Hand-over after visiting a firm that fits out gait laboratories. For a university clinic it needs a right above-knee prosthetic leg with a powered knee and a passive ankle, to try out walking control on a treadmill. The leg is tethered. We would build two a year, each for one person.

- **Wearer:** up to 115 kg. 1,130 N in stance, 1,360 N on the ball of the foot at push-off. Safety factor 2 on yield.
- **Fit:** limb scan supplied. In its liner the limb ends 140 mm above the knee centre. Knee centre 510 ± 15 mm above the floor, in a size 44 running shoe.
- **Alignment:** the clinic uses standard pyramid fittings (four M6 on a 36 mm square, M8 set screws) and wants at least 6 degrees each way.
- **Knee:** 0 to 90 degrees, 290 degrees/s, 80 N m peak over the whole range, 32 N m lasting up to 65 degrees.
- **Bench supply, already there:** 48 V, 6 A lasting, 24 A for two seconds.
- **Room:** between socket and shoe, nothing more than 45 mm inboard of the leg's midline, or it strikes the other leg.
- **Mass:** at most 6.5 kg with socket and shoe.
- **Data:** three forces and three moments in the shank, and knee angle within 2 degrees.
- **Faults:** if control fails at full speed, the knee must stop at either end with nothing broken. If power fails, the laboratory's overhead harness catches the wearer after a 50 mm drop.
- **Use:** dry, indoors. Cables leave upward to a waist belt, and the wearer must be able to sit. The integrator's technician must get the drive off on site with hand tools.
- **Price aim:** 18,000 euros a leg, force sensor included, with no tooling to pay for each wearer.

Our shop mills, turns, saws and welds. Suppliers cover sheet work, casting, moulding, composites, hardening, grinding, printing in plastic and metal, coatings and circuit boards.

## Design

## What the walk asks of the leg

At push-off, 1,360 N acts on the ball of the foot. I take its line as passing 59 mm before the knee, which gives 80 N m there. Some 350 mm lower, the line is 114 mm off the shank's axis: about 155 N m. Sideways I allow the 1,130 N of stance 60 mm off the knee, so 68 N m, or 136 with the factor of 2.

## 80 N m within 45 mm of the midline

| Layout | At the brief's limits | Result |
|---|---|---|
| Motor and reducer across the knee | A 71 mm motor and a 40 mm reducer, held to 45 mm inboard, stand 66 mm outboard | lopsided, with hinge and angle sensor still to place |
| Bench motor and pull cables | 1,600 N on a pulley of 50 mm radius; sheath friction goes straight into the knee torque | poor for control work |
| Motor and ball screw behind the shank | 1,000 to 1,980 N along the screw | chosen |

The screw's housing hangs from a pin on the thigh, 66 behind and 45 above the knee. Its nut pivots on the shank, 61 behind and 302 below. The distance between the pivots runs from 347 mm straight to 237 at 90 degrees. The lever is 65 mm straight, 80 at best and 40 at full bend.

Arm and lead sit between two limits:

- **Arm of 50 mm:** the lever at full bend falls to 23 mm, so 3.5 kN and 41 A. The amplifier gives 24.
- **Arm of 100 mm:** 5.06 rad/s × 100 = 506 mm/s, or 15,200 rpm on a 2 mm lead. A high-speed nut on a 10 mm screw allows 14,000.
- **Lead of 5 mm:** 1.08 N m at the motor with the leg straight, or 36 A.

An 80 mm arm and a 10 × 2 screw fit. Top speed is 12,100 rpm. With 90 % efficiency and 30 mN m/A, the peak takes 14.4 A straight, or 19.5 A with the stop's bumper to squeeze, and 23.3 A at full bend. The motor gives 0.70 N m there, and the coupling takes 1.2. The screw is rated 2.5 kN dynamic and 4 kN static. Holding 32 N m takes 5.8 A while the lever is 65 mm or more, which lasts to 70 degrees.

## Taking the thrust past the motor

The motor can't carry 2 kN, so four posts take it from the top plate to the motor plate, and four spacers carry it on past the coupling. Two angular contact bearings, back to back in the thrust plate, take push and pull. The nut's carrier turns on two short pins, because a through pin would cross the screw.

## 140 mm between knee and limb

The knee block's top is at 57, the two pyramid adapters take 62 over their outer faces, and socket floor and anchor take 20. The limb's room so begins at 139. One pyramid and one receiver would be shorter, but they only tilt. Two pyramids also shift the socket over the knee.

A carbon socket needs a mould for each wearer, and the price rules that out. The socket is printed in nylon from the scan and painted airtight. Metal sleeves carry its screws' preload through the floor.

## Stopping a fast rotor

Near straight, at 290 degrees/s, rotor and shank bring an estimated 14 J to the stop. A small pad can't take that. The block's nose therefore pushes a steel plunger about 20 mm below the axis, and the plunger squeezes a 33 × 18 × 16 polyurethane bumper inside the fork.

- The bumper is squeezed 1 mm with the knee straight, and 4 mm when metal meets. 3 mm / 20 mm is 8.6 degrees past straight.
- As a linear spring of 1,420 N/mm (568 mm² × 40 MPa / 16 mm) it takes 11.4 J at 4 mm. Rubber stiffens, but no sum shows that this covers the other 2.6 J, so the bumper must grow.
- Straightening fully takes 1,420 N × 20 mm = 28 N m, under the lasting 32. To free those 28 N m, the plunger's face must be cut back until the nose meets it only at straight. Metal then meets 11 degrees past straight, where the drive's eye touches the block and the nut overruns the screw's end. So the eye must be slimmer and the screw longer, and whether that screw still clears the foot at full bend must be checked.

For flexion, two pads under the block stand 4 mm proud and meet the fork's back at 90 degrees. Metal meets 66 mm from the axis, 3.5 degrees later.

## A shank placed once at each end

The pylon is a 34 × 2.5 tube. A blow at the screw's static 4 kN, up to 64 mm behind it, gives 256 N m / 1,816 mm³ = 141 MPa, plus 16 axial; 6061-T6 yields at about 240. Pinch screws close both tube seats. One sleeved cross bolt at each end fixes the length. The third passes through a loose hole, so the three can't fight.

## Force and angle

A bought six-axis cell rated 250 N m sits below the lower bracket. A board on the pylon amplifies its signals before the long tether. A potentiometer on the outboard end of the knee shaft reads the angle. The shaft's flat is 3.52 across in the rotor's 3.50, so no play is left there.

## Pieces at two a year

Nothing here repays tooling, so metal and polyurethane are cut from stock and the nylon is printed.

| Pieces | Material | Process and what it asks |
|---|---|---|
| Knee block, fork, yoke, nut carrier, drive eye | 7075-T6 | milled; paired bores in line, before fork and yoke are slotted |
| Lower bracket, sensor mount, top, motor and thrust plates | 6061-T6 | milled |
| Load cell plates, bearing cap | 7075-T6 | milled or turned |
| Pylon | 6061-T6 | drawn tube, sawn, faced, cross-drilled in a jig |
| Posts, spacers | 6061-T6 | turned from bright bar |
| Knee shaft, crank pin, pivot pins | 16MnCr5 | turned, case-hardened, ground; reliefs for the wheel |
| Stop plunger | 42CrMo4 | milled from tempered bar |
| Pads, bumper | polyurethane (TPU) | milled from sheet |
| Cross-bolt sleeves, preload ring | stainless 303 | turned |
| Floor sleeves | 7075-T6 | turned |
| Socket anchor | stainless 304 | laser-cut, tapped |
| Socket, guard, sensor cap, junction box and lid | PA12 | nylon powder printing |
| Junction board | FR4 | made by a circuit board supplier |

Motor, screw, bearings, coupling, fittings, load cell, foot, liner and shoe are bought.

## Cables and power loss

Motor and encoder cables loop behind the knee. All three cables to the tether come round the front of the socket to plugs on its outer side, so the wearer sits on none. Ties take the flexing off the motor and encoder terminals.

When power drops, a contactor at the bench closes the motor on a 1.8 ohm resistor. That damps the knee but doesn't hold it.

## Assembly and service

1. Fit bushes, bumper and plunger to the fork, then the block with its pads, the shaft and the guard.
2. Add pylon, angle sensor, lower bracket and yoke, then load cell and foot receiver.
3. Build the drive up from the thrust plate. Enter its eye in the block, swing the carrier into the yoke, and fit three pins.
4. Add board and cables, foot and shoe, then the socket.

To take the drive off, the technician frees its cables and undoes those three pins with hexagon keys.

## Check

| Target | Verdict |
|---|---|
| 80 N m over 0 to 90 degrees | to be tested: with the screw 90 % efficient, 23.3 of the 24 A at full bend, and 19.5 A straight, where the drive also squeezes the bumper |
| 32 N m lasting to 65 degrees | missed when extending in the last 2 degrees, where the bumper takes up to 28 N m; to be tested from there on: 5.8 of the 6 A, with the screw 90 % efficient |
| 290 degrees/s | to be tested under load: the motor makes 38 V of the 48. At its own 24 V it runs about 7,600 rpm, so its maker must first allow 12,100 |
| Range 0 to 90 degrees | met: the nut's pivots run 237 to 347 mm below the crank pin, on a screw that reaches 372 |
| Knee height 510 ± 15 | met: 508 below the axis to the lowest point, 499 with the sole flat |
| Limb end at 140 | met: 139 |
| 45 mm inboard | met: 37, at the shaft's end |
| 6.5 kg | to be weighed: budget 5.2, the pieces add up to about 5.7 |
| Alignment 6 degrees | met: 7 at each pyramid |
| 115 kg, factor 2 | to be tested, printed socket and load cell first: twice the push-off moment is 310 N m at a cell rated 250. Its maker must vouch for 310 without yield, or a larger cell goes in, at some cost in height and mass |
| Forces and moments | met: 155 N m of the cell's 250 |
| Angle within 2 degrees | to be tested |
| Stops from full speed | missed at both ends when the knee coasts in from mid-range; otherwise to be tested: estimates are 1.9 kN on the screw straight and 3.7 bent, of 4 |
| Power failure | to be tested in the harness |
| Cables leave upward | met: the plugs point up to the belt |
| Sitting | to be tried |
| Drive off with hand tools | met: three pins, all with 5 mm hexagon sockets |
| 18,000 euros | not costed: prices for load cell, screw, socket and machining must be added up before release; the printed socket, bought fittings and stock bar and tube serve it |

Weak spots. The brief's harness answers the first; the others stay open:

- Unpowered, the knee folds. The leg is never worn without the harness.
- The flexion stop has little margin. A knee left to coast from mid-range speeds up as the lever shortens, and neither pads nor bumper are sized for that. Pads and bumper must be sized for the energy of shank and rotor at 12,100 rpm, with enough travel to keep the screw under 4 kN; the room this takes at both ends has to be worked out. Speed limits near both ends must be tried before each session.
- The straight stop is elastic: 80 N m with no help from the drive takes the knee about 5 degrees past straight, and 7.5 with the plunger recut. The clinic must say whether it can work with that; if not, the larger bumper must be stiffer too.
- The cross-bolt sleeves have only about 10 mm² at their ends, so those bolts are tightened lightly, to a torque that has yet to be worked out.

The model that follows doesn't yet have the recut plunger with eye and screw to suit, the larger stops or a proven cell. All three hold up its release: a wearer's weight hangs on stops and cell, and the plunger is part of the straight stop.

design.py (build123d, millimetres) builds the pieces and their assembly, and ends with product, the parts list, where each made piece names the folder of its shop programs. Its other words: bodies: what moves as one, the first standing still; joins: how the copies of a body hold; joints: a tree, each at 0 in the pose drawn; lifted: off the floor for this move; stops: copies that meet at the end of a range; loops: pins that close a linkage; couples: gears, screws, belts and cables; followers: pushed along until they touch; springs: their two ends; cables: drawn only; order: each copy with the way it comes from, and how far; show: about six seconds of the product at work; stands: false if it is held, hung or bolted down; mounted: what a wall, door or bench holds; carries: the load of its use; yearly: how many are made in a year; spec: the ratings, loads, sizes and flows of such a product; drives: what moves each axis; unit: two parts of one bought reducer or screw. Part 1 of 3:

FILE: design.py
"""Tethered powered knee prosthesis, right side: a motor and ball screw behind the pylon swing a moment arm at the knee."""
import functools
from math import atan2, copysign, cos, degrees, exp, hypot, pi, radians, sin, sqrt, tan

from build123d import *



# Three frames, each with x forward, y medial and z up the limb: thigh and shank have their origin on the knee axis, the drive on the crank pin.
KNEE_HEIGHT, THIGH_LEAN, BEND, FULL_BEND = 524.4, 13, 46, 90
CRANK_X, CRANK_Z = -66, 45
PIVOT_X, PIVOT_Z = -61, -302

# Fits and threads
LEAD_IN, SEAT_PLAY, SEAT_DEPTH, DRILL_POINT = 0.5, 0.1, 1, 140
PITCH = {2.5: 0.45, 3: 0.5, 4: 0.7, 5: 0.8, 6: 1, 8: 1.25}
TAP_DRILL = {2.5: 2.05, 3: 2.5, 4: 3.3, 5: 4.2, 6: 5, 8: 6.8}
CLEARANCE = {2.5: 2.9, 3: 3.4, 4: 4.5, 5: 5.5, 6: 6.6}
SINK, FINE_PITCH = 2.24, 1  # ISO 10642 heads are 2.24 d across
CROSS_HOLE = 6.4  # ISO 273 fine, for the M6 cross bolts
SLEEVE_D, SLEEVE_PLAY, SLEEVE_SHORT, SLEEVE_EDGE = 8, 0.03, 0.2, 0.3  # sleeves in reamed holes key the pylon, and keep its cross bolts from crushing it
SLEEVE_LOOSE, TUBE_GAP = 8.5, 1  # one sleeve at each end places the pylon: the third passes it loosely, and its ends stand clear of fork and cell plate
RACE, NEEDLE_PLAY = 0.005, 0.025  # needles run on pins ground to h5, and a fitted cup's bore is F8
SLOT_LEAD, SLOT_LEAD_ANGLE = 1, 30  # at the mouths of fork, clevis and yoke
SLOT_LEAD_L = SLOT_LEAD / tan(radians(SLOT_LEAD_ANGLE))
WASHER_T, WASHER_PLAY = 1.5, 0.2  # polymer thrust washers, sold with a wide bore and glued into their seats
KNEE_WASHER, CRANK_WASHER, PIVOT_WASHER = (12, 24), (10, 18), (8, 15)

# Modular prosthetic fittings: four M6 on a 36 square, and the standard pyramid with its M8 set screws
FOUR_HOLE, ADAPTER_SIDE, ADAPTER_CORNER, ADAPTER_T, ADAPTER_X = 36, 50, 7, 5, -4
DOME_R, DOME_CENTRE = 25, -12.5
PYRAMID_ROOT, PYRAMID_FROM, PYRAMID_TO, PYRAMID_LEAN, PYRAMID_D = 11, 10, 22, 15, 21  # its corners are turned off
GRIP_Z, GRIP_SCREW, RECEIVER_MOUTH, RECEIVER_RIM, RECEIVER_D, RECEIVER_NECK = 18, 14, 7.5, 9, 44, 36
RECEIVER_BORE, WINDOW, WINDOW_R, WINDOW_Z = 25, 27, 9, (12, 31)  # behind its seat a receiver widens, so that it tilts 7 degrees every way on the dome

# Socket: z, back, front, half width, fullness
SOCKET_Z, SOCKET_FLOOR, SOCKET_WALL, ANCHOR_T, ANCHOR_HOLE = 119, 14, 4.5, 6, 26  # floor, wall and anchor
SOCKET = [(SOCKET_Z, -34, 26, 30, 3.4), (135, -40, 32, 36, 3), (160, -46, 41, 43, 2.5), (200, -55, 45, 50, 2.2), (240, -68, 50, 58, 2.2),
          (280, -80, 54, 65, 2.2), (330, -88, 57, 71, 2.2), (380, -93, 60, 75, 2.2), (425, -96, 63, 77, 2.2)]
BRIM = [(-95, 418), (-60, 412), (-15, 388), (40, 370), (95, 362)]  # y, z: high at the hip, low at the groin
BRIM_R, FLARE, FLARE_L = 3.5, 5, 30  # the brim flares away from the skin and ends in a full round
FLOOR_SLEEVE_D = 10  # metal sleeves carry the socket screws' preload through the nylon floor
LINER_T, LINER_OVER = 3, 4  # it stands above the brim all round
SEAL_Z, SEAL_W, SEAL_SQUEEZE = (225, 240), 6, 1  # the liner's two suction seals lie above the valve, and press on the wall
VALVE_Z, VALVE_TURN, VALVE_D = 178, 100, 14
WRAP_T, WRAP_LAYER, WRAP_TURNS = 1.5, 0.7, (0, -26, -52, -76)  # each lower turn laps over the one above, so far under the top edge
WRAP_LOW, WRAP_HIGH = [(-100, 192), (-55, 197), (-20, 201), (30, 204), (80, 206)], [(-100, 274), (-80, 283), (-35, 302), (5, 306), (45, 302), (80, 296)]
MOTOR_CABLE, ENCODER_CABLE, SENSOR_CABLE, CELL_CABLE, ANGLE_CABLE = 6, 4, 3.5, 4, 2.5
# Cables that lie on the socket: diameter, then z and bearing from the front, toward the knee; a third number lifts one over the cable that it crosses
MOTOR_RISE, ENCODER_RISE = (MOTOR_CABLE, (300, -91), (250, -89), (200, -87)), (ENCODER_CABLE, (300, -43), (250, -50), (200, -58))
# All three come round the front under the wrap, so that the wearer sits on none
MOTOR_RUN = (MOTOR_CABLE, (312, -77, 2), (288, -75), (267, -64, 2), (260, -49, 4.5), (260, -30, 1), (268, -9), (283, 7), (302, 16, 1))
ENCODER_RUN = (ENCODER_CABLE, (314, -60, 3), (295, -58, 2), (283, -45, 4.5), (281, -31, 1), (288, -17), (304, -9))
SENSOR_RUN = (SENSOR_CABLE, (312, -110, 2), (282, -110), (256, -104, 2.5), (243, -89, 6.5), (237, -70, 4), (235, -52, 4.5), (234, -25), (230, 5), (219, 25), (200, 34))
# The tether's plugs (motor, encoder, sensors) lie in saddles on the lateral side, 40 and more clear of a seat, and point up to the waist
PLUG_Z, PLUG_TURNS, PLUG_OUT, PLUG_LEAN, SADDLE, SADDLE_BRIDGE = 356, (-77, -60, -110), 15, 10, (12, 16), 9
PLUG_D, PLUG_BODY, PLUG_WAIST, PLUG_RING, PLUG_TAIL, PLUG_FACE = 12, 14.5, 12.5, 15, 20, 28

# Knee block and moment arm
BLOCK_W, BLOCK_TOP, BLOCK_UNDER, BLOCK_BACK, BLOCK_FRONT = 50, 57, 24, -78, 21
HUB_R, TONGUE_W, TONGUE_ROOT, THROAT_X, THROAT_R, NECK_X = 13, 25, 2, 15, 8, -10
DRUM_R, NOSE_FACE = 22, 4  # the tongue's front is a drum about the knee's axis; it ends inside the fork in a nose, whose back is the extension stop
CROWN_Z, CROWN_R = -18, 10  # from here down the nose's back is crowned, so that its tip never bears
BLOCK_SIDE = [(BLOCK_BACK, BLOCK_TOP, 12), (BLOCK_BACK, BLOCK_UNDER, 10), (NECK_X, BLOCK_UNDER, 6.5), (-HUB_R, 6, 20), (-HUB_R, -HUB_R, HUB_R),
              (THROAT_X, -HUB_R), (THROAT_X, 26, THROAT_R), (BLOCK_FRONT, 42, 4), (BLOCK_FRONT, BLOCK_TOP, 0)]
CLEVIS_W, CLEVIS_END = 15.2, -44
WELL_D, WELL_DEPTH, BLOCK_THREAD, SET_THREAD_Z = 32, 20, 13, 20  # the lightening well under the pyramid leaves a floor of 13 over the tongue
KNEE_D, BUSH_D, BUSH_L, BUSH_OVER, RUNNING = 12, 14, 10, 0.045, 0.04  # wrapped bushes are sold oversize for an H7 seat
SHAFT_PLAY, SHAFT_HEAD, SHAFT_THREAD, SHAFT_FLAT, SHAFT_FLAT_W = 0.2, (18, 5), 13, 5, 12
SHAFT_KEY = 16  # a spanner holds the shaft by its hexagon head while the locknut is tightened to 10 N m
TANG_D, TANG_FLAT, TANG_L, TANG_FLAT_L = 4, 1.5, 7.5, 7.2  # drives the potentiometer
TANG_GRIP, TANG_LEAD = 0.02, 0.8  # the tang is ground across its flat to a push fit in the plastic rotor, which so follows it without backlash
CRANK_D, CRANK_HEAD, CRANK_JOURNAL, CRANK_KEY, CRANK_SOCKET = 10, (16, 6), 31, 5, 4
CRANK_THREAD, CRANK_BORE = 6, 10.02  # M6 at 6 N m leaves the shoulder 35 mm2 to bear on
RELIEF_L, GRIND_RELIEF = 2.5, (0.2, 2)

# Knee fork and pylon
FORK_R, FORK_W, FORK_GAP, FORK_FLOOR, COLLAR_R = 20, 48, 26.2, -14, 19.5
FORK_SHOULDER, FORK_COLLAR, FORK_END, FORK_CORNER, FORK_BOLT, FORK_SLIT = -39, -66, -84, 5, -50, -46
TUBE_D, TUBE_WALL, TUBE_TOP, TUBE_SEAT, SLIT_W = 34, 2.5, -39, 34.05, 3  # modular tube, 34 h9
LUG_X, LUG_W, LUG_ROOT, LUG_EDGE, PINCH_X, PINCH_L = 27, 25, 4.5, 2, 21, 25  # an M5 pinch screw draws each tube seat shut at its mouth
FORK_PINCH = (FORK_COLLAR + FORK_END) / 2

# Stops: two pads under the block for the full bend; for the straight knee a plunger and a bumper, in a pit of the fork
PAD_L, PAD_W, PAD_T, PAD_R, PAD_PLAY, PAD_PROUD = 24, 14, 15, 4.5, 0.4, BLOCK_UNDER - FORK_R
BACK_PAD_X, BACK_PAD_Y, PAD_BULGE = -37, 15.5, 1  # each pad is glued by its foot alone, and has room to bulge all round
PIT_W, PIT_H, PIT_R, PIT_LAND = 40, 22, 4.5, 1  # the pit guides the plunger, and narrows by two lands to the bumper's room
BUMPER_L, BUMPER_W, BUMPER_T, BUMPER_R, PLUNGER_WALL, PLUNGER_PLAY = 33, 18, 16, 5.5, 3, 0.2
REST_SQUEEZE, STRAIGHT_SQUEEZE, FULL_SQUEEZE = 0.2, 1, 4  # the bumper's, with the plunger on the guard, the knee straight, and the plunger on the lands
NOTCH_W, NOTCH_Z, NOTCH_R, STRIKE_Z, STRIKE_LEAN = 29, -DRUM_R - 1, 3.5, -19, 5  # the notch's face leans back, so that it meets the crown alone
# A guard shuts the pit, keeps the plunger in, and laps the drum at every bend, so that no finger gets to the stop
GUARD_GAP, GUARD_T, GUARD_TOP, GUARD_EDGE, GUARD_SCREW_Z, GUARD_THREAD = 0.5, 2, 9, 1.5, -7, 9

# Angle sensor
MOUNT_T, MOUNT_SPIGOT, MOUNT_HOLE, MOUNT_NECK, MOUNT_TAB, MOUNT_TAB_Z, MOUNT_DOWEL = 5, 36.4, 19, 16, (26, 33), FORK_BOLT, 14
POT_D, POT_T, POT_EAR, POT_HUB = 22, 7, (17, 7, 2), 8
POT_PIN, POT_PIN_SEAT, POT_FLOAT = (3, 8), 2.98, 0.3  # it floats on the shaft, and one pin in a slot keeps it from turning
MOUNT_SCREW_TURN = 225
CAP_H, CAP_WALL, CAP_SCREWS, CAP_TURN = 12, 1.6, 30, 135

# Junction box, plug and straps on the pylon
BOX_Z, BOX_TURN, BOX_W, BOX_L, BOX_WALL = -113, 28, 24, 53, 1.6
TAPE_T, TAPE_L, TIE_W, TIE_T, TIE_PITCH = 1.5, 55, 3.6, 1.2, 18
BOX_SADDLE, BOX_BRIDGE, BOX_FLOOR, BOARD_OUT, BOX_RIM = 13, 21, 24.2, 25, 35  # out from the pylon's axis
BOARD_W, BOARD_L, BOARD_T, BOARD_HOLE, BOARD_SCREWS = 20, 48, 1.6, 2.4, [(-5.5, 20), (5.5, -20)]
BOX_CABLE_OUT, BOARD_PLUGS, BOARD_PLUG_W = 31.5, [(1, 19), (2, 10.5), (0, -14)], 5  # JST SH headers for potentiometer, tether and load cell
BOX_NOTCHES = [(1, 1, ANGLE_CABLE), (6.5, 1, SENSOR_CABLE), (-1, -1, CELL_CABLE)]  # x, upper or lower end, cable
STOP_T, STOP_L = 1, 3  # a sleeve on each cable, inside the wall, takes its pull off the board
BOOT_D, BOOT_Z, SHELL_D, SHELL_Z, TAIL_D, TAIL_Z, TAIL_END = 17, -151, 16, -183, 12, -209, -220
STRAP_Z, STRAP_W, STRAP_T, BUCKLE_X = -223, 26, 2.5, 33

# Lower bracket, yoke and nut carrier
BRACKET_W, BRACKET_TOP, BRACKET_END, BRACKET_BACK, BRACKET_FRONT, TOE_X, TOE_Z = 44, -240, -328, -40, 22, 38, -320
BRACKET_SIDE = [(-20, BRACKET_TOP, 2), (-20, -263, 12), (BRACKET_BACK, -286, 4), (BRACKET_BACK, BRACKET_END, 0), (TOE_X, BRACKET_END, 0),
                (TOE_X, TOE_Z, 2), (BRACKET_FRONT, TOE_Z, 6.5), (BRACKET_FRONT, -266, 6.5), (LUG_X, -257, 6), (LUG_X, BRACKET_TOP, 2)]
BRACKET_BOLTS, BRACKET_SLIT, YOKE_BOLT_X = (-264, -305), -290, -30
BRACKET_PINCH, PINCH_THREAD = -248, 14.5  # from the medial side, into a blind thread
MORTISE, MORTISE_R, MORTISE_DEPTH = (32, 24), 4.5, 19
YOKE_W, YOKE_GAP, YOKE_H, YOKE_BACK, YOKE_WEB = 66, 41.2, 34, -77, 6
PIVOT_D, PIVOT_L, PIVOT_HEAD, PIVOT_THREAD, PIVOT_THREAD_L, PIVOT_RELIEF, PIVOT_KEY, PIVOT_SOCKET = 8, 22, (17, 4), 10, 12, 2, 5, 3
CARRIER_L, CARRIER_W, CARRIER_TOP, CARRIER_END, CARRIER_R = 26, 40, 11, -16, 3
NUT_D, NUT_L, NUT_TOP, NUT_NOSE, NUT_NOSE_L = 19.5, 22, 15, 18, 8
CRANK_NEEDLE, PIVOT_NEEDLE = (10, 14, 12), (8, 12, 8)  # HK1012 and HK0808
CRANK_SEAT, PIVOT_SEAT = 13.97, 11.97  # R6, for drawn cups in light metal

# Load cell and its plates
CELL_D, CELL_H, CELL_UPPER_PCD, CELL_LOWER_PCD, CELL_THREAD, CELL_DOWELS, DOWEL_D, DOWEL_L, CELL_OUTLET = 58, 30, 47, 30, 11, 44, 4, 10, 5
DOWEL_SEAT = 3.98  # each dowel is pressed into one piece and slides into the other
UPPER_PLATE, UPPER_CORNER, UPPER_SPIGOT, UPPER_HOLE, UPPER_SCREWS = (80, 60, 8), 14, 3, 24, (64, 30)
LOWER_PLATE_D, LOWER_PLATE_T, FOOT_RECEIVER_H = 64, 11, 37

# Drive, down from the crank pin
EYE_R, EYE_W, EYE_FOOT, EYE_SCREWS, EYE_GROOVE = 12, 14, 28, 16, 1.5
TOP_Z, TOP_T, TOP_D, SCALLOP_X, SCALLOP_R = -34, 8, 65, 44, 22  # the scallop clears the pylon and its ties even with the flexion pads squashed flat
MOTOR_Z, MOTOR_PLATE, PLATE_CORNER = -131, (60, 52, 9), 7
THRUST_Z, THRUST_PLATE, THRUST_BOSS, THRUST_SHOULDER = -187, (62, 54, 11), (44, 6), (19, 2)
END_CAP_T, END_CAP_HOLE, END_CAP_PCD, END_CAP_GAP = 4, 13, 33, 0.8  # the gap lets the spigot clamp the outer rings of the narrowest matched pair (ISO 492)
POSTS, POST_D, POST_THREAD, TOMMY_D, SPACER_D, HEAD_BORE = (42, 34), 9, 12, 3, 10, (9.5, 5.5)
MOTOR_D, MOTOR_L, MOTOR_PILOT, MOTOR_PCD, MOTOR_BORE, MOTOR_TIE_Z = 40, 71, 15, 32, (8, 4.4), -75
POST_TIE_Z, POST_TIE_W, POST_TIE_LEAN = -64, 2.5, 45
AXLE_D, AXLE_L, AXLE_FLAT, ENCODER_D, ENCODER_L = 6, 20, 2.5, 32, 11
HUB_D, HUB_L, HUB_TONGUE, COUPLING_Z = 20, 11, (5, 4), -141.5
SCREW_D, SCREW_LEAD, SCREW_TOP, SCREW_END, SCREW_COLLAR, SCREW_THREAD = 10, 2, -165, -372, (11.5, 5), 14
THRUST_BEARING, BEARING_FACES = (8, 22, 7), (1.5, 2.4)  # 708A-2RZ, and its outer ring's narrow front and wide back
RING_D, RING_L, RING_EDGE = 12, 3, 0.3

# Foot and shoe. Lasts: z, back, front, half width at the heel and at the forefoot
INSOLE = [(-100, -459), (-40, -464), (0, -469), (40, -476), (80, -483), (120, -487), (155, -486), (190, -479), (225, -464)]
TREAD = [(-100, -476), (-78, -486), (-40, -489), (0, -491), (40, -494), (80, -497), (120, -500), (155, -499), (190, -490), (225, -471)]
OUTSOLE_T, GROOVES, GROOVE_W = 8, range(-60, 200, 42), 11
FLUTE, FLUTE_DEEP, FLUTE_LEAN = (26, 5), 2, 28  # each groove runs on up the side of the sole
SOLE = [(-515, -90, 214, 52, 55), (-492, -91, 215, 54, 57), (-472, -89, 215, 52, 56), (-452, -85, 213, 49, 54)]
UPPER = [(-492, -86, 211, 47, 51), (-474, -86, 211, 48, 53), (-460, -85, 206, 47, 51), (-449, -84, 195, 45, 44), (-442, -83, 172, 43, 36), (-437, -83, 138, 42, 32),
         (-428, -83, 108, 41, 30), (-416, -83, 78, 41, 31), (-402, -83, 58, 41, 34), (-388, -83, 50, 41, 36), (-372, -83, 47, 41, 37)]
UPPER_T, LACES, LACE_D = 3.5, (-433, -427, -420, -412, -403), 5
OVERLAY_T, COLLAR_ROLL = 1.5, (3, 7)  # the quarter, with a window in it, and the toe cap are sewn on; the collar is padded
QUARTER = [(-100, -480), (20, -480), (28, -446, 10), (57, -423, 8), (44, -370), (-100, -370)]
QUARTER_WINDOW = [(-14, -442, 1.5), (30, -413, 10), (43, -409, 2), (37, -422, 6), (12, -438, 10)]
TOE_CAP = [(168, -495), (176, -462, 20), (198, -453), (230, -453), (230, -495)]
KNOT, KNOT_D, BOW_D = (58, 0, -394), 10, 3.5
BOW = [(57, 2.5, -392), (52, 19, -394), (47, 30, -406), (54, 31, -420), (69, 25, -418), (72, 14, -404), (60.5, 1.9, -395)]
MARKER_AT, MARKER_LEAN, MARKER_D, MARKER_H, MARKER_BASE = (183, 0, -445), 18, 11, 12, (12, 2)
HEEL_TAB = [(-82, -446), (-82, -428), (-92, -425, 2), (-94, -431, 2)]
COLLAR = [(-100, -420), (-80, -424), (-55, -428), (-25, -418), (5, -399), (32, -384), (65, -382)]
SHELL_T, SHELL_FLOOR, SHELL_LIP, SHELL_RIM = 3.5, 5, (4, 2.5), [(-100, -443), (20, -428), (130, -412)]
SPRING, SPRING_T, FOOT_BASE = (0, -70, 184, 36, 38), (8, 4), (-28, 40, 40, -452, -443)

# Places that follow from the sizes
CELL_Z = BRACKET_END - UPPER_PLATE[2]
RECEIVER_Z = CELL_Z - CELL_H - LOWER_PLATE_T
FOOT_Z = RECEIVER_Z - FOOT_RECEIVER_H - RECEIVER_MOUTH
TUBE_END = BRACKET_END + UPPER_SPIGOT + TUBE_GAP
SEAT_END = TUBE_TOP + TUBE_GAP
GUARD_R = DRUM_R + GUARD_GAP + GUARD_T
BUMPER_X, BUMPER_Z = NOSE_FACE + STRAIGHT_SQUEEZE - PLUNGER_WALL, FORK_FLOOR - PIT_H / 2
PLUNGER_L, STROKE = FORK_R - BUMPER_X + REST_SQUEEZE, FULL_SQUEEZE - REST_SQUEEZE
POST_L = TOP_Z - TOP_T - MOTOR_Z + 2 * SEAT_DEPTH
SPACER_L = MOTOR_Z - MOTOR_PLATE[2] - THRUST_Z + 2 * SEAT_DEPTH
BEARING_Z = THRUST_Z - THRUST_SHOULDER[1]
END_CAP_Z = THRUST_Z - THRUST_PLATE[2] - THRUST_BOSS[1] - END_CAP_GAP
EYE_END = TOP_Z - EYE_GROOVE
JOURNAL_L = FORK_W + 2 * SHAFT_PLAY
TANG_FACE = TANG_FLAT + RUNNING / 2 + TANG_GRIP
CRANK_L, CRANK_SINK = BLOCK_W - CRANK_HEAD[1], CRANK_HEAD[1] + SHAFT_PLAY
EAR_T = (YOKE_W - YOKE_GAP) / 2
PLUG_AXIS = TUBE_D / 2 + BOOT_D / 2
UP, DOWN, FORWARD, BACK, MEDIAL, LATERAL = (0, 0, 1), (0, 0, -1), (1, 0, 0), (-1, 0, 0), (0, 1, 0), (0, -1, 0)
HANG, STAND = (Align.CENTER, Align.CENTER, Align.MAX), (Align.CENTER, Align.CENTER, Align.MIN)


def corners(length, width):
    return [(x * length / 2, y * width / 2) for x, y in ((1, 1), (-1, 1), (-1, -1), (1, -1))]


def circle_of(pcd, count, start=0):
    return [(pcd / 2 * cos(a := radians(start + 360 * k / count)), pcd / 2 * sin(a)) for k in range(count)]


def mouth(point, way):
    """A place on a face; its z axis points out of the metal."""
    return Location(Plane(point, z_dir=way))


def mouths(points, z, way):
    return Locations(*[mouth((x, y, z), way) for x, y in points])


def bore(d, depth, lead_in=0):
    Cylinder(d / 2, depth, align=HANG, mode=Mode.SUBTRACT)
    if lead_in:
        countersink(d, d + 2 * lead_in)


def countersink(d, across):
    Cone(d / 2, across / 2, (across - d) / 2, align=HANG, mode=Mode.SUBTRACT)


def drilled(d, depth):
    bore(d, depth)
    with Locations((0, 0, -depth)):
        Cone(0, d / 2, d / 2 / tan(radians(DRILL_POINT / 2)), align=HANG, mode=Mode.SUBTRACT)


def drill_depth(size, thread):
    return thread + 3 * PITCH[size]


def tapped(size, thread):
    drilled(TAP_DRILL[size], drill_depth(size, thread))
    bore(size, thread)


def sunk(size, depth):
    bore(CLEARANCE[size], depth)
    countersink(CLEARANCE[size], SINK * size)


def slot_mouth(gap, length):
    """Cuts the lead-in on both sides of a slot that runs along x."""
    with_lead = [(gap / 2, -SLOT_LEAD_L), (gap / 2 + SLOT_LEAD, 0)]
    add(extrude(outline(with_lead + [(-u, v) for u, v in with_lead[::-1]], Plane.YZ), length / 2, both=True, mode=Mode.PRIVATE), mode=Mode.SUBTRACT)


def hex_socket(key, depth):
    drilled(key, depth + 1)
    add(hexagon(key, -depth), mode=Mode.SUBTRACT)


def hexagon(flats, height):
    with BuildPart() as prism:
        with BuildSketch():
            RegularPolygon(flats / 2, 6, major_radius=False)
        extrude(amount=height)
    return prism.part


def outline(points, plane=Plane.XZ):
    """A polygon of (u, v, corner radius)."""
    with BuildSketch(plane) as sketch:
        Polygon(*[p[:2] for p in points], align=None)
        for u, v, r in (p for p in points if p[2:] and p[2]):
            fillet(sketch.vertices().sort_by_distance((u, v, 0))[0], r)
    return sketch.sketch


def turned(points):
    """Adds the solid of a half section of (radius, z)."""
    revolve(outline(points), Axis.Z)


def ring(inside, outside, height):
    with BuildPart() as part:
        Cylinder(outside / 2, height, align=STAND)
        Hole(inside / 2)
    return part.part


def blend(rows, z):
    """The row at height z, on curves through the rows that never overshoot them."""
    rates = [[(v - u) / (b[0] - a[0]) for u, v in zip(a, b)] for a, b in zip(rows, rows[1:])]
    slopes = [rates[0], *([2 * p * q / (p + q) if p * q > 0 else 0 for p, q in zip(a, b)] for a, b in zip(rates, rates[1:])), rates[-1]]
    k = max([0] + [i for i in range(len(rows) - 1) if rows[i][0] <= z])
    h = rows[k + 1][0] - rows[k][0]
    t = (z - rows[k][0]) / h
    return [(1 + 2 * t) * (1 - t) ** 2 * a + t * (1 - t) ** 2 * h * p + t * t * (3 - 2 * t) * b + t * t * (t - 1) * h * q for a, b, p, q in zip(rows[k], rows[k + 1], slopes[k], slopes[k + 1])]


def hoop(points):
    return Wire([Edge.make_spline([Vector(p) for p in points], periodic=True, parameters=list(range(len(points) + 1)))])


def lofted(rings):
    return Solid.make_loft([hoop(points) for points in rings])


def steps(start, end, count):
    return [start + (end - start) * k / count for k in range(count + 1)]


def beyond(curve, z, plane=Plane.XZ, lift=0):
    """All that lies between a curve and the level z, right across the limb."""
    points = [(u, v + lift) for u, v in curve]
    with BuildPart() as prism:
        with BuildSketch(plane):
            with BuildLine():
                Spline(points)
                Polyline(points[-1], (points[-1][0], z), (points[0][0], z), points[0])
            make_face()
        extrude(amount=130, both=True)
    return prism.part


# ---------------------------------------------------------------- socket

def on_socket(z, turn, out=0):
    """The point at height z, turn degrees from the front toward medial, and so far outside the socket's skin."""
    _, back, front, half, n = blend(SOCKET, z)
    c, s = cos(radians(turn)), sin(radians(turn))
    r = (abs(c / ((front - back) / 2)) ** n + abs(s / half) ** n) ** (-1 / n) + out
    return ((front + back) / 2 + r * c, r * s, z)


def socket_body(levels, out=lambda z, turn: 0, count=32):
    return lofted([[on_socket(z, turn, out(z, turn)) for turn in steps(0, 360, count)[:-1]] for z in levels])


def brim_z(turn):
    return blend(BRIM, on_socket(BRIM[2][1], turn)[1])[1] - BRIM_R


def socket_cup(count=32):
    """The wall, lofted from the end face up the outside, over the flared brim, and down the inside to the floor."""
    turns = steps(0, 360, count)[:-1]

    def wall(foot, out):
        return [hoop([on_socket(foot + (brim_z(turn) - FLARE_L - foot) * rise, turn, out) for turn in turns]) for rise in steps(0, 1, 14)]

    def flare(out, end):
        return [hoop([on_socket(brim_z(turn) - FLARE_L * (1 - rise), turn, out + (end - out) * rise ** 2) for turn in turns]) for rise in steps(0, 1, 2)]
    middle = FLARE - SOCKET_WALL / 2
    rim = [hoop([on_socket(brim_z(turn) + BRIM_R * sin(angle), turn, middle + BRIM_R * cos(angle)) for turn in turns]) for angle in steps(0, pi, 4)]
    skins = [wall(SOCKET_Z, 0), flare(0, middle + BRIM_R), rim, flare(-SOCKET_WALL, middle - BRIM_R), wall(ROOM_Z, -SOCKET_WALL)]
    return Solid(Shell([Face(skins[0][0]), *(face for hoops in skins for face in Shell.make_loft(hoops).faces()), Face(skins[-1][0])]))


def facing(z, turn, out):
    """A place outside the socket's wall: z outward, y up the thigh."""
    way = Vector(cos(radians(turn)), sin(radians(turn)), 0)
    return Location(Plane(on_socket(z, turn, out), x_dir=Vector(UP).cross(way), z_dir=way))


SADDLES = [facing(PLUG_Z, turn, PLUG_OUT) * Rot(PLUG_LEAN, 0, 0) for turn in PLUG_TURNS]
VALVE = facing(VALVE_Z, VALVE_TURN, 3)
ROOM_Z = SOCKET_Z + SOCKET_FLOOR + ANCHOR_T
ADAPTER_HOLES = [(ADAPTER_X + x, y) for x, y in corners(FOUR_HOLE, FOUR_HOLE)]


def plug_saddle():
    """A cradle that lies in the waist of a plug along y, with a tunnel for its tie."""
    with BuildPart() as saddle:
        with BuildSketch(Plane.XY.offset(-PLUG_OUT - 2)):
            RectangleRounded(*SADDLE, 1)
        extrude(amount=PLUG_OUT + 2 - PLUG_WAIST / 3)
        Cylinder(PLUG_WAIST / 2, SADDLE[1], rotation=(90, 0, 0), mode=Mode.SUBTRACT)
        with Locations((0, 0, -SADDLE_BRIDGE)):
            Box(SADDLE[0], TIE_W + 0.8, TIE_T + 0.4, align=HANG, mode=Mode.SUBTRACT)
    return saddle.part


def make_socket():
    with BuildPart() as socket:
        add(socket_cup())
        with Locations(*SADDLES):
            add(plug_saddle())
        with Locations(VALVE):
            Cylinder(VALVE_D / 2 + 4, 6.2, align=HANG)
        with BuildSketch(Plane.XY.offset(SOCKET_Z + SOCKET_FLOOR)):
            with Locations((ADAPTER_X, 0)):
                RectangleRounded(ADAPTER_SIDE + 0.8, ADAPTER_SIDE + 0.8, ADAPTER_CORNER)
        extrude(amount=ANCHOR_T + 1, mode=Mode.SUBTRACT)
        with mouths(ADAPTER_HOLES, SOCKET_Z, DOWN):
            bore(FLOOR_SLEEVE_D + 0.3, SOCKET_FLOOR)
        with Locations(VALVE):
            bore(VALVE_D + 0.2, 14)
    return socket.part


def make_socket_anchor():
    with BuildPart() as anchor:
        with BuildSketch():
            RectangleRounded(ADAPTER_SIDE, ADAPTER_SIDE, ADAPTER_CORNER)
            Circle(ANCHOR_HOLE / 2, mode=Mode.SUBTRACT)
        extrude(amount=ANCHOR_T)
        with mouths(corners(FOUR_HOLE, FOUR_HOLE), ANCHOR_T, UP):
            bore(6, ANCHOR_T)
    return anchor.part


def make_floor_sleeve():
    with BuildPart() as part:
        sleeve(CLEARANCE[6], FLOOR_SLEEVE_D, SOCKET_FLOOR, SLEEVE_EDGE)
    return part.part


def make_liner():
    def skin(inset):
        return lambda z, turn: -inset - 14 * exp((ROOM_Z + inset - SOCKET_WALL - z) / 12)
    with BuildPart() as liner:
        add(socket_body(steps(ROOM_Z, SOCKET[-1][0], 20), skin(SOCKET_WALL)))
        for crest in SEAL_Z:
            add(socket_body((crest - SEAL_W, crest), lambda z, turn: SEAL_SQUEEZE * (1 if z == crest else 0.5) - SOCKET_WALL))
        add(socket_body(steps(ROOM_Z + LINER_T, SOCKET[-1][0] + 1, 19), skin(SOCKET_WALL + LINER_T)), mode=Mode.SUBTRACT)
        add(beyond(BRIM, 450, Plane.YZ, LINER_OVER), mode=Mode.SUBTRACT)
    return liner.part


def make_valve():
    with BuildPart() as valve:
        turned([(0, -5), (VALVE_D / 2, -5), (VALVE_D / 2, 0), (VALVE_D / 2 + 3, 0), (VALVE_D / 2 + 3, 3, 1), (4, 3), (4, 6, 1), (0, 6)])
    return valve.part


@functools.cache
def wrap_lift(z, turn):
    """How far the cables under it lift the wrap off the socket."""
    tops = [[(u, v, d + sum(lift)) for u, v, *lift in run] for d, *run in (MOTOR_RISE, ENCODER_RISE, MOTOR_RUN, ENCODER_RUN, SENSOR_RUN)]
    along = [point for run in tops for a, b in zip(run, run[1:]) for point in zip(*(steps(p, q, 8) for p, q in zip(a, b)))]
    return max((top + 1) * exp(-((z - u) / 22) ** 2 - (((turn - v + 180) % 360 - 180) / 18) ** 2) for u, v, top in along) - 0.2


def make_thigh_wrap():
    def over_cables(thickness):
        return socket_body(steps(180, 330, 12), lambda z, turn: thickness + wrap_lift(z, turn), 60)
    with BuildPart() as wrap:
        for layers, edge in enumerate(WRAP_TURNS):
            add(over_cables(WRAP_T + layers * WRAP_LAYER) - beyond(WRAP_HIGH, 340, lift=edge))
        add(over_cables(0), mode=Mode.SUBTRACT)
        add(beyond(WRAP_LOW, 170), mode=Mode.SUBTRACT)
    return wrap.part


def make_tether_connector():
    # Moulded M12 cable plug, IEC 61076-2, with its key
    r, waist, ring_from, ring_to = PLUG_BODY / 2, SADDLE[1] / 2 + 0.2, 11, 20
    with BuildPart() as connector:
        turned([(0, -PLUG_TAIL), (4.5, -PLUG_TAIL), (r, -ring_from), (r, -waist), (PLUG_WAIST / 2, -waist), (PLUG_WAIST / 2, waist), (r, waist), (r, ring_from),
                (PLUG_RING / 2, ring_from), (PLUG_RING / 2, ring_to, 0.8), (PLUG_D / 2, ring_to), (PLUG_D / 2, PLUG_FACE), (0, PLUG_FACE)])
        with Locations((0, 0, PLUG_FACE)):
            bore(8.4, PLUG_FACE - ring_to)
            with Locations((4.2, 0, 0)):
                Box(1.6, 1.5, PLUG_FACE - ring_to, align=HANG)
    return connector.part


def make_plug_tie():
    x, z = SADDLE[0] / 2 - 0.2, 0.2 - SADDLE_BRIDGE
    with BuildPart() as tie:
        extrude(Plane.XZ * band([(0, 0, PLUG_WAIST / 2), (-x, z, 0.2), (x, z, 0.2)], TIE_T), TIE_W / 2, both=True)
        with Locations((PLUG_WAIST / 2 + TIE_T / 2 + 2, 0, 0)):
            Box(4, 6, 5)
    return tie.part


# ---------------------------------------------------------------- bought modular fittings

def grips():
    """Where the four set screws of a receiver have their heads, about the pyramid that they grip."""
    face = PYRAMID_ROOT / 2 + (GRIP_Z - PYRAMID_FROM) * tan(radians(PYRAMID_LEAN))
    return [Rot(0, 0, turn) * Pos(face, 0, GRIP_Z) * Rot(0, 90 + PYRAMID_LEAN, 0) * Pos(0, 0, GRIP_SCREW) for turn in range(0, 360, 90)]


def pyramid():
    with BuildPart() as stud:
        with BuildSketch(Plane.XY.offset(PYRAMID_FROM)):
            Rectangle(PYRAMID_ROOT, PYRAMID_ROOT)
        extrude(amount=PYRAMID_TO - PYRAMID_FROM, taper=-PYRAMID_LEAN)
        Cylinder(PYRAMID_D / 2, 2 * PYRAMID_TO, align=STAND, mode=Mode.INTERSECT)
        with Locations((0, 0, DOME_CENTRE)):
            Sphere(DOME_R)
        split(bisect_by=Plane.XY.offset(ADAPTER_T))
    return stud.part


def four_hole_plate():
    with BuildPart() as plate:
        with BuildSketch():
            RectangleRounded(ADAPTER_SIDE + 1, ADAPTER_SIDE + 1, ADAPTER_CORNER + 0.5)
        extrude(amount=ADAPTER_T)
        with mouths(corners(FOUR_HOLE, FOUR_HOLE), ADAPTER_T, UP):
            sunk(6, ADAPTER_T)
    return plate.part


def window():
    with BuildPart() as room:
        with BuildSketch(Plane.XY.offset(WINDOW_Z[0])):
            RectangleRounded(WINDOW, WINDOW, WINDOW_R)
        extrude(amount=WINDOW_Z[1] - WINDOW_Z[0])
    return room.part


def receive(place):
    """Cuts a receiver's seat, bore, window and set screw holes for the pyramid at that place. From 3 degrees of tilt, the screw that goes in deepest is changed for one 16 long."""
    with Locations(place * Pos(0, 0, DOME_CENTRE)):
        Sphere(DOME_R, mode=Mode.SUBTRACT)
    with Locations(place * mouth((0, 0, 0), DOWN)):
        bore(RECEIVER_BORE, PYRAMID_TO)
    with Locations(place):
        add(window(), mode=Mode.SUBTRACT)
    with Locations(*[place * grip * Pos(0, 0, 4) for grip in grips()]):
        bore(8, GRIP_SCREW + 2)


def make_pyramid_adapter():
    with BuildPart() as adapter:
        add(four_hole_plate())
        add(pyramid())
    return adapter.part


FAR_PYRAMID = Pos(0, 0, SOCKET_Z - BLOCK_TOP) * Rot(180, 0, 0)


def make_double_receiver():
    span, r = SOCKET_Z - BLOCK_TOP, RECEIVER_D / 2
    half = [(RECEIVER_NECK / 2, RECEIVER_MOUTH, 0), (r, RECEIVER_RIM, 1), (r, GRIP_Z + 4, 4), (r - 3, GRIP_Z + 9, 4)]
    with BuildPart() as receiver:
        turned([(0, RECEIVER_MOUTH), *half, *[(u, span - v, c) for u, v, c in half[::-1]], (0, span - RECEIVER_MOUTH)])
        receive(Pos())
        receive(FAR_PYRAMID)
    return receiver.part


def make_foot_receiver():
    with BuildPart() as receiver:
        with Locations((0, 0, RECEIVER_MOUTH)):
            Cylinder(RECEIVER_NECK / 2, FOOT_RECEIVER_H, align=STAND)
        with Locations(*grips()):
            Cylinder(6.5, 10, align=HANG)
        with Locations(Pos(0, 0, RECEIVER_MOUTH + FOOT_RECEIVER_H) * Rot(180, 0, 0)):
            add(four_hole_plate())
        receive(Pos())
    return receiver.part


# ---------------------------------------------------------------- knee

# Each pad's working face, z toward what it meets: the bumper on the shank, the back pads on the thigh
BUMPER = Location(Plane((BUMPER_X, 0, BUMPER_Z), x_dir=MEDIAL, z_dir=FORWARD))
PLUNGER = BUMPER * Pos(0, 0, -REST_SQUEEZE)
BACK_PADS = [mouth((BACK_PAD_X, side * BACK_PAD_Y, FORK_R), DOWN) for side in (-1, 1)]
GUARD_HOLES = [(side * (FORK_W + FORK_GAP) / 4, GUARD_SCREW_Z) for side in (-1, 1)]  # y, z: in the middle of each cheek
# The pit's steps, from the front (plunger's guide, bumper's room, bumper's seat): width, height, corner radius, x of the floor
PIT = [(PIT_W, PIT_H, PIT_R, BUMPER_X - FULL_SQUEEZE), (PIT_W - 2 * PIT_LAND, PIT_H, BUMPER_R, BUMPER_X - BUMPER_T + SEAT_DEPTH),
       (BUMPER_L + PAD_PLAY, BUMPER_W + PAD_PLAY, BUMPER_R, BUMPER_X - BUMPER_T)]
# The steps of a pad's pocket (its room, its seat): length, width, corner radius, depth behind the pad's face
PAD_POCKET = [(PAD_L + 2 * PAD_BULGE, PAD_W + 2 * PAD_BULGE, PAD_R + PAD_BULGE, PAD_T - SEAT_DEPTH), (PAD_L + PAD_PLAY, PAD_W + PAD_PLAY, PAD_R, PAD_T)]


def guard_screws(x):
    return [mouth((x, y, z), FORWARD) for y, z in GUARD_HOLES]


def pad_seat():
    with BuildPart() as seat:
        for *section, depth in PAD_POCKET:
            with BuildSketch():
                RectangleRounded(*section)
            extrude(amount=-depth)
    return seat.part

def make_knee_block():
    with BuildPart() as block:
        with BuildSketch(Plane.XZ) as side_view:
            Circle(DRUM_R)
            add(outline([(NOSE_FACE, DRUM_R), (NOSE_FACE, CROWN_Z - CROWN_R, CROWN_R), (2 * DRUM_R, CROWN_Z - CROWN_R), (2 * DRUM_R, DRUM_R)], Plane.XY), mode=Mode.INTERSECT)
            add(outline(BLOCK_SIDE, Plane.XY))
            fillet(side_view.vertices().sort_by_distance((THROAT_X, sqrt(DRUM_R ** 2 - THROAT_X ** 2), 0))[0], THROAT_R)
        extrude(amount=BLOCK_W / 2, both=True)
        for side in (-1, 1):
            root, rim = side * TONGUE_W / 2, side * BLOCK_W
            extrude(outline([(root, BLOCK_UNDER, TONGUE_ROOT), (rim, BLOCK_UNDER), (rim, -DRUM_R), (root, -DRUM_R)], Plane.YZ), 2 * BLOCK_W, both=True, mode=Mode.SUBTRACT)
        with BuildSketch(Plane.XY.offset(BLOCK_UNDER)):
            with Locations((CLEVIS_END - BLOCK_W / 2, 0)):
                SlotOverall(BLOCK_W, CLEVIS_W)
        extrude(amount=BLOCK_TOP - BLOCK_UNDER, mode=Mode.SUBTRACT)
        with Locations(Plane((BLOCK_BACK, 0, CRANK_Z), x_dir=UP, z_dir=BACK)):
            slot_mouth(CLEVIS_W, BLOCK_W)
        with Locations(*BACK_PADS):
            add(pad_seat(), mode=Mode.SUBTRACT)
        for side in (-1, 1):
            with Locations(mouth((0, side * TONGUE_W / 2, 0), (0, side, 0))):
                bore(KNEE_WASHER[1] + SEAT_PLAY, SEAT_DEPTH)
                with Locations((0, 0, -SEAT_DEPTH)):
                    bore(KNEE_D, TONGUE_W, LEAD_IN)
        with Locations(mouth((CRANK_X, -BLOCK_W / 2, CRANK_Z), LATERAL)):
            # The pin tightens on its shoulder; its head stays clear, so the ears aren't drawn together
            bore(CRANK_HEAD[0] + 1, CRANK_SINK)
            bore(CRANK_THREAD, BLOCK_W)
            with Locations((0, 0, -CRANK_SINK)):
                bore(CRANK_BORE, CRANK_JOURNAL - SHAFT_PLAY, LEAD_IN)
        with mouths(ADAPTER_HOLES, BLOCK_TOP, UP):
            tapped(6, BLOCK_THREAD)
        with mouths([(ADAPTER_X, 0)], BLOCK_TOP, UP):
            bore(WELL_D, WELL_DEPTH)
        with mouths([(0, 0)], BLOCK_TOP, UP):
            drilled(CLEARANCE[6], BLOCK_TOP - SET_THREAD_Z)
            bore(6, BLOCK_TOP)
    return block.part


def pinch_seat(z):
    """Where a pinch screw's head bears."""
    return mouth((PINCH_X, LUG_W / 2, z), MEDIAL)


def make_knee_fork():
    with BuildPart() as fork:
        Cylinder(FORK_R, FORK_W, rotation=(90, 0, 0))
        Box(2 * FORK_R, FORK_W, -FORK_SHOULDER, align=HANG)
        with BuildSketch(Plane.XY.offset(FORK_COLLAR)) as plan:
            Rectangle(2 * FORK_R, FORK_W)
            fillet(plan.vertices().group_by(Axis.X)[-1], FORK_CORNER)  # the back stays flat, for the flexion pads
        extrude(amount=FORK_SHOULDER - FORK_COLLAR)
        with BuildSketch(Plane.XY.offset(FORK_END)) as collar:
            Circle(COLLAR_R)
            Rectangle(LUG_X, LUG_W, align=(Align.MIN, Align.CENTER))
            fillet([v for v in collar.vertices() if 0 < v.X < COLLAR_R], LUG_ROOT)
            fillet(collar.vertices().group_by(Axis.X)[-1], LUG_EDGE)
        extrude(amount=FORK_COLLAR - FORK_END)
        with Locations((0, 0, FORK_FLOOR)):
            Box(3 * FORK_R, FORK_GAP, 3 * FORK_R, align=STAND, mode=Mode.SUBTRACT)
        with Locations((0, 0, FORK_R)):
            slot_mouth(FORK_GAP, 2 * FORK_R)
        for *section, x in PIT:
            with BuildSketch(Plane.YZ.offset(x)):
                with Locations((0, BUMPER_Z)):
                    RectangleRounded(*section)
            extrude(amount=FORK_R - x, mode=Mode.SUBTRACT)
        with BuildSketch(Plane.YZ.offset(FORK_R - LEAD_IN)):
            with Locations((0, BUMPER_Z)):
                RectangleRounded(PIT_W, PIT_H, PIT_R)
        extrude(amount=LEAD_IN, taper=-45, mode=Mode.SUBTRACT)
        with Locations(*guard_screws(FORK_R)):
            tapped(3, GUARD_THREAD)
        with mouths([(0, 0)], FORK_END, DOWN):
            bore(TUBE_SEAT, SEAT_END - FORK_END, LEAD_IN)
        with Locations(*[mouth((0, side * FORK_W / 2, 0), (0, side, 0)) for side in (-1, 1)]):
            bore(BUSH_D, FORK_W / 2, LEAD_IN)
        for (x, z), d, depth in (((0, FORK_BOLT), SLEEVE_D, FORK_W), ((0, MOUNT_DOWEL), DOWEL_SEAT, FORK_W / 2), (MOUNT_SCREW, 3, FORK_W / 2)):
            with Locations(mouth((x, -FORK_W / 2, z), LATERAL)):
                bore(d, depth)
        with Locations(pinch_seat(FORK_PINCH)):
            bore(CLEARANCE[5], LUG_W / 2)
            bore(5, LUG_W)
        with BuildSketch(Plane.YZ):
            with Locations((0, FORK_END)):
                SlotCenterToCenter(2 * (FORK_SLIT - FORK_END), SLIT_W, rotation=90)
        extrude(amount=LUG_X, mode=Mode.SUBTRACT)
    return fork.part


def make_stop_pad():
    # Polyurethane of 95 Shore A. The pair gives on past the full bend, to stop rotor, screw and shank from their full speed within the screw's static rating.
    # Metal meets metal only 3.5 degrees past the full bend; the nut has thread, and the drive has room
    with BuildPart() as pad:
        with BuildSketch():
            RectangleRounded(PAD_L, PAD_W, PAD_R)
        extrude(amount=-PAD_T)
    return pad.part


def make_extension_bumper():
    # The same polyurethane cushions the last 2 degrees, and gives on past straight to stop rotor, screw and shank from their full speed (14 J).
    # It is squeezed by a quarter when the plunger meets the fork's lands, 9 degrees past straight; the nut has thread, and the drive has room
    with BuildPart() as bumper:
        with BuildSketch():
            RectangleRounded(BUMPER_L, BUMPER_W, BUMPER_R)
        extrude(amount=-BUMPER_T)
    return bumper.part


def make_stop_plunger():
    # It spreads the nose's force over the whole bumper; the walls of its notch keep it square in the pit. Guide and face are greased with PTFE grease
    half, floor = NOTCH_W / 2, NOTCH_Z - BUMPER_Z
    with BuildPart() as notch:
        extrude(outline([(-half, PIT_H), (-half, floor, NOTCH_R), (half, floor, NOTCH_R), (half, PIT_H)], Plane.XY), PLUNGER_L)
        split(bisect_by=Plane(Pos(0, STRIKE_Z - BUMPER_Z, PLUNGER_WALL) * Rot(-STRIKE_LEAN, 0, 0)))
    with BuildPart() as plunger:
        with BuildSketch():
            RectangleRounded(PIT_W - PLUNGER_PLAY, PIT_H - PLUNGER_PLAY, PIT_R)
        extrude(amount=PLUNGER_L)
        add(notch.part, mode=Mode.SUBTRACT)
    return plunger.part


def make_knee_guard():
    with BuildPart() as guard:
        with BuildSketch(Plane.XZ) as side_view:
            Circle(GUARD_R)
            Rectangle(GUARD_R, -FORK_SHOULDER, align=(Align.MIN, Align.MAX))
            fillet(side_view.vertices().sort_by_distance((GUARD_R, FORK_SHOULDER, 0))[0], GUARD_T)
        extrude(amount=FORK_W / 2, both=True)
        fillet(guard.edges().filter_by(Axis.Y, reverse=True), GUARD_EDGE)
        split(bisect_by=Plane.XY.offset(GUARD_TOP), keep=Keep.BOTTOM)
        Cylinder(FORK_R, 2 * FORK_W, rotation=(90, 0, 0), mode=Mode.SUBTRACT)
        Cylinder(DRUM_R + GUARD_GAP, FORK_GAP, rotation=(90, 0, 0), mode=Mode.SUBTRACT)
        Box(2 * FORK_R, 2 * FORK_W, 2 * GUARD_R + GUARD_TOP, align=HANG, mode=Mode.SUBTRACT)
        split(bisect_by=Plane.YZ)
        with Locations(*guard_screws(GUARD_R)):
            sunk(3, GUARD_R - FORK_R)
    return guard.part


def thread_root(size, pitch):
    return size / 2 - 0.8 * pitch


def threaded_end(size, pitch, shoulder, end, relief=RELIEF_L):
    """Half section of a thread that runs down from a shoulder: relief, thread, chamfer."""
    root = thread_root(size, pitch)
    return [(root, shoulder), (root, shoulder - relief), (size / 2, shoulder - relief), (size / 2, end + size / 2 - root), (root, end), (0, end)]


def journal(d, shoulder, end, under=RUNNING):
    """Half section of a ground journal that runs down from a shoulder: relief for the wheel, journal, lead-in."""
    r, (deep, wide) = (d - under) / 2, GRIND_RELIEF
    return [(r - deep, shoulder), (r - deep, shoulder - wide), (r, shoulder - wide), (r, end + LEAD_IN), (r - LEAD_IN, end)]


def pin_head(d, height):
    return [(0, height), (d / 2 - LEAD_IN, height), (d / 2, height - LEAD_IN), (d / 2, 0)]


def shaft_hexagon():
    with BuildSketch() as sketch:
        RegularPolygon(SHAFT_KEY / 2, 6, major_radius=False, rotation=30)
    return sketch.sketch


def make_knee_shaft():
    top = SHAFT_HEAD[1] + TANG_L
    tang = (TANG_D - RUNNING) / 2
    with BuildPart() as shaft:
        turned([(0, top), (tang - TANG_LEAD, top), (tang, top - TANG_LEAD), (tang, SHAFT_HEAD[1]), *pin_head(*SHAFT_HEAD)[1:],
                *journal(KNEE_D, 0, -JOURNAL_L), *threaded_end(8, PITCH[8], -JOURNAL_L, -JOURNAL_L - SHAFT_THREAD)])
        with BuildSketch():
            Circle(SHAFT_HEAD[0])
            add(shaft_hexagon(), mode=Mode.SUBTRACT)
        extrude(amount=SHAFT_HEAD[1], mode=Mode.SUBTRACT)
        with Locations((0, SHAFT_FLAT + 2, -JOURNAL_L / 2)):
            Box(KNEE_D, 4, SHAFT_FLAT_W, mode=Mode.SUBTRACT)
        with Locations((0, TANG_FACE + 1, top - TANG_FLAT_L)):
            Box(2 * TANG_D, 2, TANG_L, align=STAND, mode=Mode.SUBTRACT)
    return shaft.part


def make_crank_pin():
    with BuildPart() as pin:
        turned([*pin_head(*CRANK_HEAD), *journal(CRANK_D, 0, -CRANK_JOURNAL, RACE), *threaded_end(CRANK_THREAD, PITCH[CRANK_THREAD], -CRANK_JOURNAL, -CRANK_L)])
        with Locations((0, 0, CRANK_HEAD[1])):
            hex_socket(CRANK_KEY, CRANK_SOCKET)
    return pin.part


def make_pivot_pin():
    with BuildPart() as pin:
        turned([*pin_head(*PIVOT_HEAD), *threaded_end(PIVOT_THREAD, FINE_PITCH, 0, -PIVOT_THREAD_L, PIVOT_RELIEF)[:-1], *journal(PIVOT_D, -PIVOT_THREAD_L, -PIVOT_L, RACE), (0, -PIVOT_L)])
        with Locations((0, 0, PIVOT_HEAD[1])):
            hex_socket(PIVOT_KEY, PIVOT_SOCKET)
    return pin.part


POT_PIN_AT, (MOUNT_SCREW,), CAP_HOLES = (MOUNT_DOWEL, 0), circle_of(2 * MOUNT_DOWEL, 1, MOUNT_SCREW_TURN), circle_of(CAP_SCREWS, 2, CAP_TURN)
MOUNT_H = MOUNT_T + SEAT_DEPTH


def make_sensor_mount():
    with BuildPart() as mount:
        with BuildSketch() as plan:
            Circle(FORK_R)
            Rectangle(MOUNT_NECK, -MOUNT_TAB_Z, align=(Align.CENTER, Align.MAX))
            with Locations((0, MOUNT_TAB_Z)):
                RectangleRounded(*MOUNT_TAB, 2)
            fillet([v for v in plan.vertices() if abs(abs(v.X) - MOUNT_NECK / 2) < 1e-6], 2.7)
        extrude(amount=MOUNT_T)
        Cylinder(MOUNT_SPIGOT / 2, MOUNT_H, align=STAND)
        for points, d in (([(0, 0)], MOUNT_HOLE), ([(0, FORK_BOLT)], CROSS_HOLE), ([(0, MOUNT_DOWEL)], DOWEL_D + RUNNING), ([POT_PIN_AT], POT_PIN_SEAT), (CAP_HOLES, 2.5)):
            with mouths(points, MOUNT_H, UP):
                bore(d, MOUNT_H)
        with mouths([MOUNT_SCREW], MOUNT_H, UP):
            sunk(3, MOUNT_H)
    return mount.part


def make_sensor_cap():
    with BuildPart() as cap:
        turned([(FORK_R - CAP_WALL, 0), (FORK_R, 0), (FORK_R, CAP_H, 2), (0, CAP_H), (0, CAP_H - CAP_WALL), (FORK_R - CAP_WALL, CAP_H - CAP_WALL)])
        with Locations((0, 0, SEAT_DEPTH + POT_T + POT_FLOAT)):
            add(ring(POT_D - 8, POT_D - 2, CAP_H - 1 - SEAT_DEPTH - POT_T - POT_FLOAT))  # keeps the potentiometer on its shaft
        with mouths(CAP_HOLES, CAP_H - 1, UP):
            Cylinder(3.7, CAP_H - 1 - SEAT_DEPTH, align=HANG)
        with mouths(CAP_HOLES, CAP_H, UP):
            sunk(2.5, CAP_H - SEAT_DEPTH)
        with BuildSketch(Plane.XZ):
            SlotCenterToCenter(8, ANGLE_CABLE + 1, rotation=90)
        extrude(amount=FORK_R, mode=Mode.SUBTRACT)
    return cap.part


def make_potentiometer():
    with BuildPart() as pot:
        Cylinder(POT_D / 2, POT_T, align=STAND)
        with BuildSketch():
            Rectangle(*POT_EAR[:2], align=(Align.MIN, Align.CENTER))
            with Locations((POT_EAR[0], 0)):
                SlotCenterToCenter(2 * (POT_EAR[0] - MOUNT_DOWEL + POT_FLOAT), POT_PIN[0] + SEAT_PLAY, mode=Mode.SUBTRACT)
        extrude(amount=POT_EAR[2])
        with Locations((0, -POT_D / 2, 0)):
            Box(8, 5, 5, align=STAND)
        Hole(POT_HUB / 2 + 0.05)
    return pot.part


def flatted_bore(d, flat):
    with BuildSketch() as sketch:
        Circle(d / 2)
        with Locations((0, flat + d / 2)):
            Rectangle(d, d, mode=Mode.SUBTRACT)
    return sketch.sketch


def make_potentiometer_rotor():
    with BuildPart() as rotor:
        Cylinder(POT_HUB / 2, POT_T, align=STAND)
        extrude(flatted_bore(TANG_D, TANG_FLAT), POT_T, mode=Mode.SUBTRACT)
    return rotor.part


# ---------------------------------------------------------------- shank

PYLON_HOLES = [(FORK_BOLT, SLEEVE_D), (BRACKET_BOLTS[0], SLEEVE_LOOSE), (BRACKET_BOLTS[1], SLEEVE_D)]  # z, diameter


def make_pylon():
    r, inside = TUBE_D / 2, TUBE_D / 2 - TUBE_WALL
    with BuildPart() as pylon:
        turned([(inside, TUBE_END), (r - LEAD_IN, TUBE_END), (r, TUBE_END + LEAD_IN), (r, TUBE_TOP - LEAD_IN), (r - LEAD_IN, TUBE_TOP), (inside, TUBE_TOP)])
        for z, d in PYLON_HOLES:
            with Locations(mouth((0, -r, z), LATERAL)):
                bore(d, TUBE_D)
    return pylon.part


def make_fork_sleeve():
    with BuildPart() as part:
        sleeve(CROSS_HOLE, SLEEVE_D - SLEEVE_PLAY, FORK_W - SLEEVE_SHORT, SLEEVE_EDGE)
    return part.part


def make_bracket_sleeve():
    with BuildPart() as part:
        sleeve(CROSS_HOLE, SLEEVE_D - SLEEVE_PLAY, BRACKET_W - SLEEVE_SHORT, SLEEVE_EDGE)
    return part.part


BRACKET_HOLES = [*[(0, z) for z in BRACKET_BOLTS], (YOKE_BOLT_X, PIVOT_Z)]


def make_lower_bracket():
    with BuildPart() as bracket:
        extrude(outline(BRACKET_SIDE), BRACKET_W / 2, both=True)
        with Locations(mouth((0, 0, BRACKET_TOP), UP), mouth((0, 0, BRACKET_END), DOWN)):
            bore(TUBE_SEAT, BRACKET_TOP - BRACKET_END, LEAD_IN)
        with BuildSketch(Plane.YZ.offset(BRACKET_BACK)):
            with Locations((0, PIVOT_Z)):
                RectangleRounded(*MORTISE, MORTISE_R)
        extrude(amount=MORTISE_DEPTH, mode=Mode.SUBTRACT)
        for x, z in BRACKET_HOLES:
            with Locations(mouth((x, -BRACKET_W / 2, z), LATERAL)):
                bore(CROSS_HOLE if x else SLEEVE_D, BRACKET_W)
        with Locations(mouth((PINCH_X, BRACKET_W / 2, BRACKET_PINCH), MEDIAL)):
            bore(HEAD_BORE[0], (BRACKET_W - LUG_W) / 2)
            bore(CLEARANCE[5], BRACKET_W / 2)
            tapped(5, BRACKET_W / 2 + PINCH_THREAD)
        with mouths(corners(*UPPER_SCREWS), BRACKET_END, DOWN):
            bore(5, PIVOT_Z - BRACKET_END - 6)
        with BuildSketch(Plane.YZ):
            with Locations((0, BRACKET_TOP)):
                SlotCenterToCenter(2 * (BRACKET_TOP - BRACKET_SLIT), SLIT_W, rotation=90)
        extrude(amount=LUG_X, mode=Mode.SUBTRACT)
    return bracket.part


YOKE_FACE, TENON_L = BRACKET_BACK - PIVOT_X, MORTISE_DEPTH - 0.5


def make_pivot_yoke():
    back, h = YOKE_BACK - PIVOT_X, YOKE_H / 2
    with BuildPart() as yoke:
        extrude(outline([(back, h, 5), (back, -h, 13), (YOKE_FACE, -h), (YOKE_FACE, h)]), YOKE_W / 2, both=True)
        with BuildSketch(Plane.YZ.offset(YOKE_FACE)):
            RectangleRounded(MORTISE[0] - SEAT_PLAY, MORTISE[1] - SEAT_PLAY, MORTISE_R)
        extrude(amount=TENON_L)
        chamfer(yoke.faces().sort_by(Axis.X)[-1].edges(), LEAD_IN)
        with Locations((YOKE_FACE - YOKE_WEB, 0, 0)):
            Box(YOKE_W, YOKE_GAP, YOKE_W, align=(Align.MAX, Align.CENTER, Align.CENTER), mode=Mode.SUBTRACT)
        with Locations(Plane((back, 0, 0), x_dir=UP, z_dir=BACK)):
            slot_mouth(YOKE_GAP, YOKE_H)
        with Locations(mouth((0, -YOKE_W / 2, 0), LATERAL)):
            bore(PIVOT_THREAD, YOKE_W)
        with Locations(mouth((YOKE_BOLT_X - PIVOT_X, -YOKE_W / 2, 0), LATERAL)):
            bore(CROSS_HOLE, YOKE_W)
    return yoke.part


CELL_PINS = circle_of(CELL_DOWELS, 2, 90)


def make_upper_cell_plate():
    length, width, t = UPPER_PLATE
    with BuildPart() as plate:
        with BuildSketch():
            RectangleRounded(length, width, UPPER_CORNER)
        extrude(amount=t)
        Cylinder((TUBE_SEAT - SEAT_PLAY) / 2, t + UPPER_SPIGOT, align=STAND)
        chamfer(plate.faces().sort_by(Axis.Z)[-1].edges(), LEAD_IN)
        with mouths(circle_of(CELL_UPPER_PCD, 6), t, UP):
            sunk(5, t)
        with mouths(corners(*UPPER_SCREWS), 0, DOWN):
            sunk(5, t)
        with mouths(CELL_PINS, t, UP):
            bore(DOWEL_SEAT, t)
        with mouths([(0, 0)], 0, DOWN):
            bore(UPPER_HOLE, t + UPPER_SPIGOT)
    return plate.part
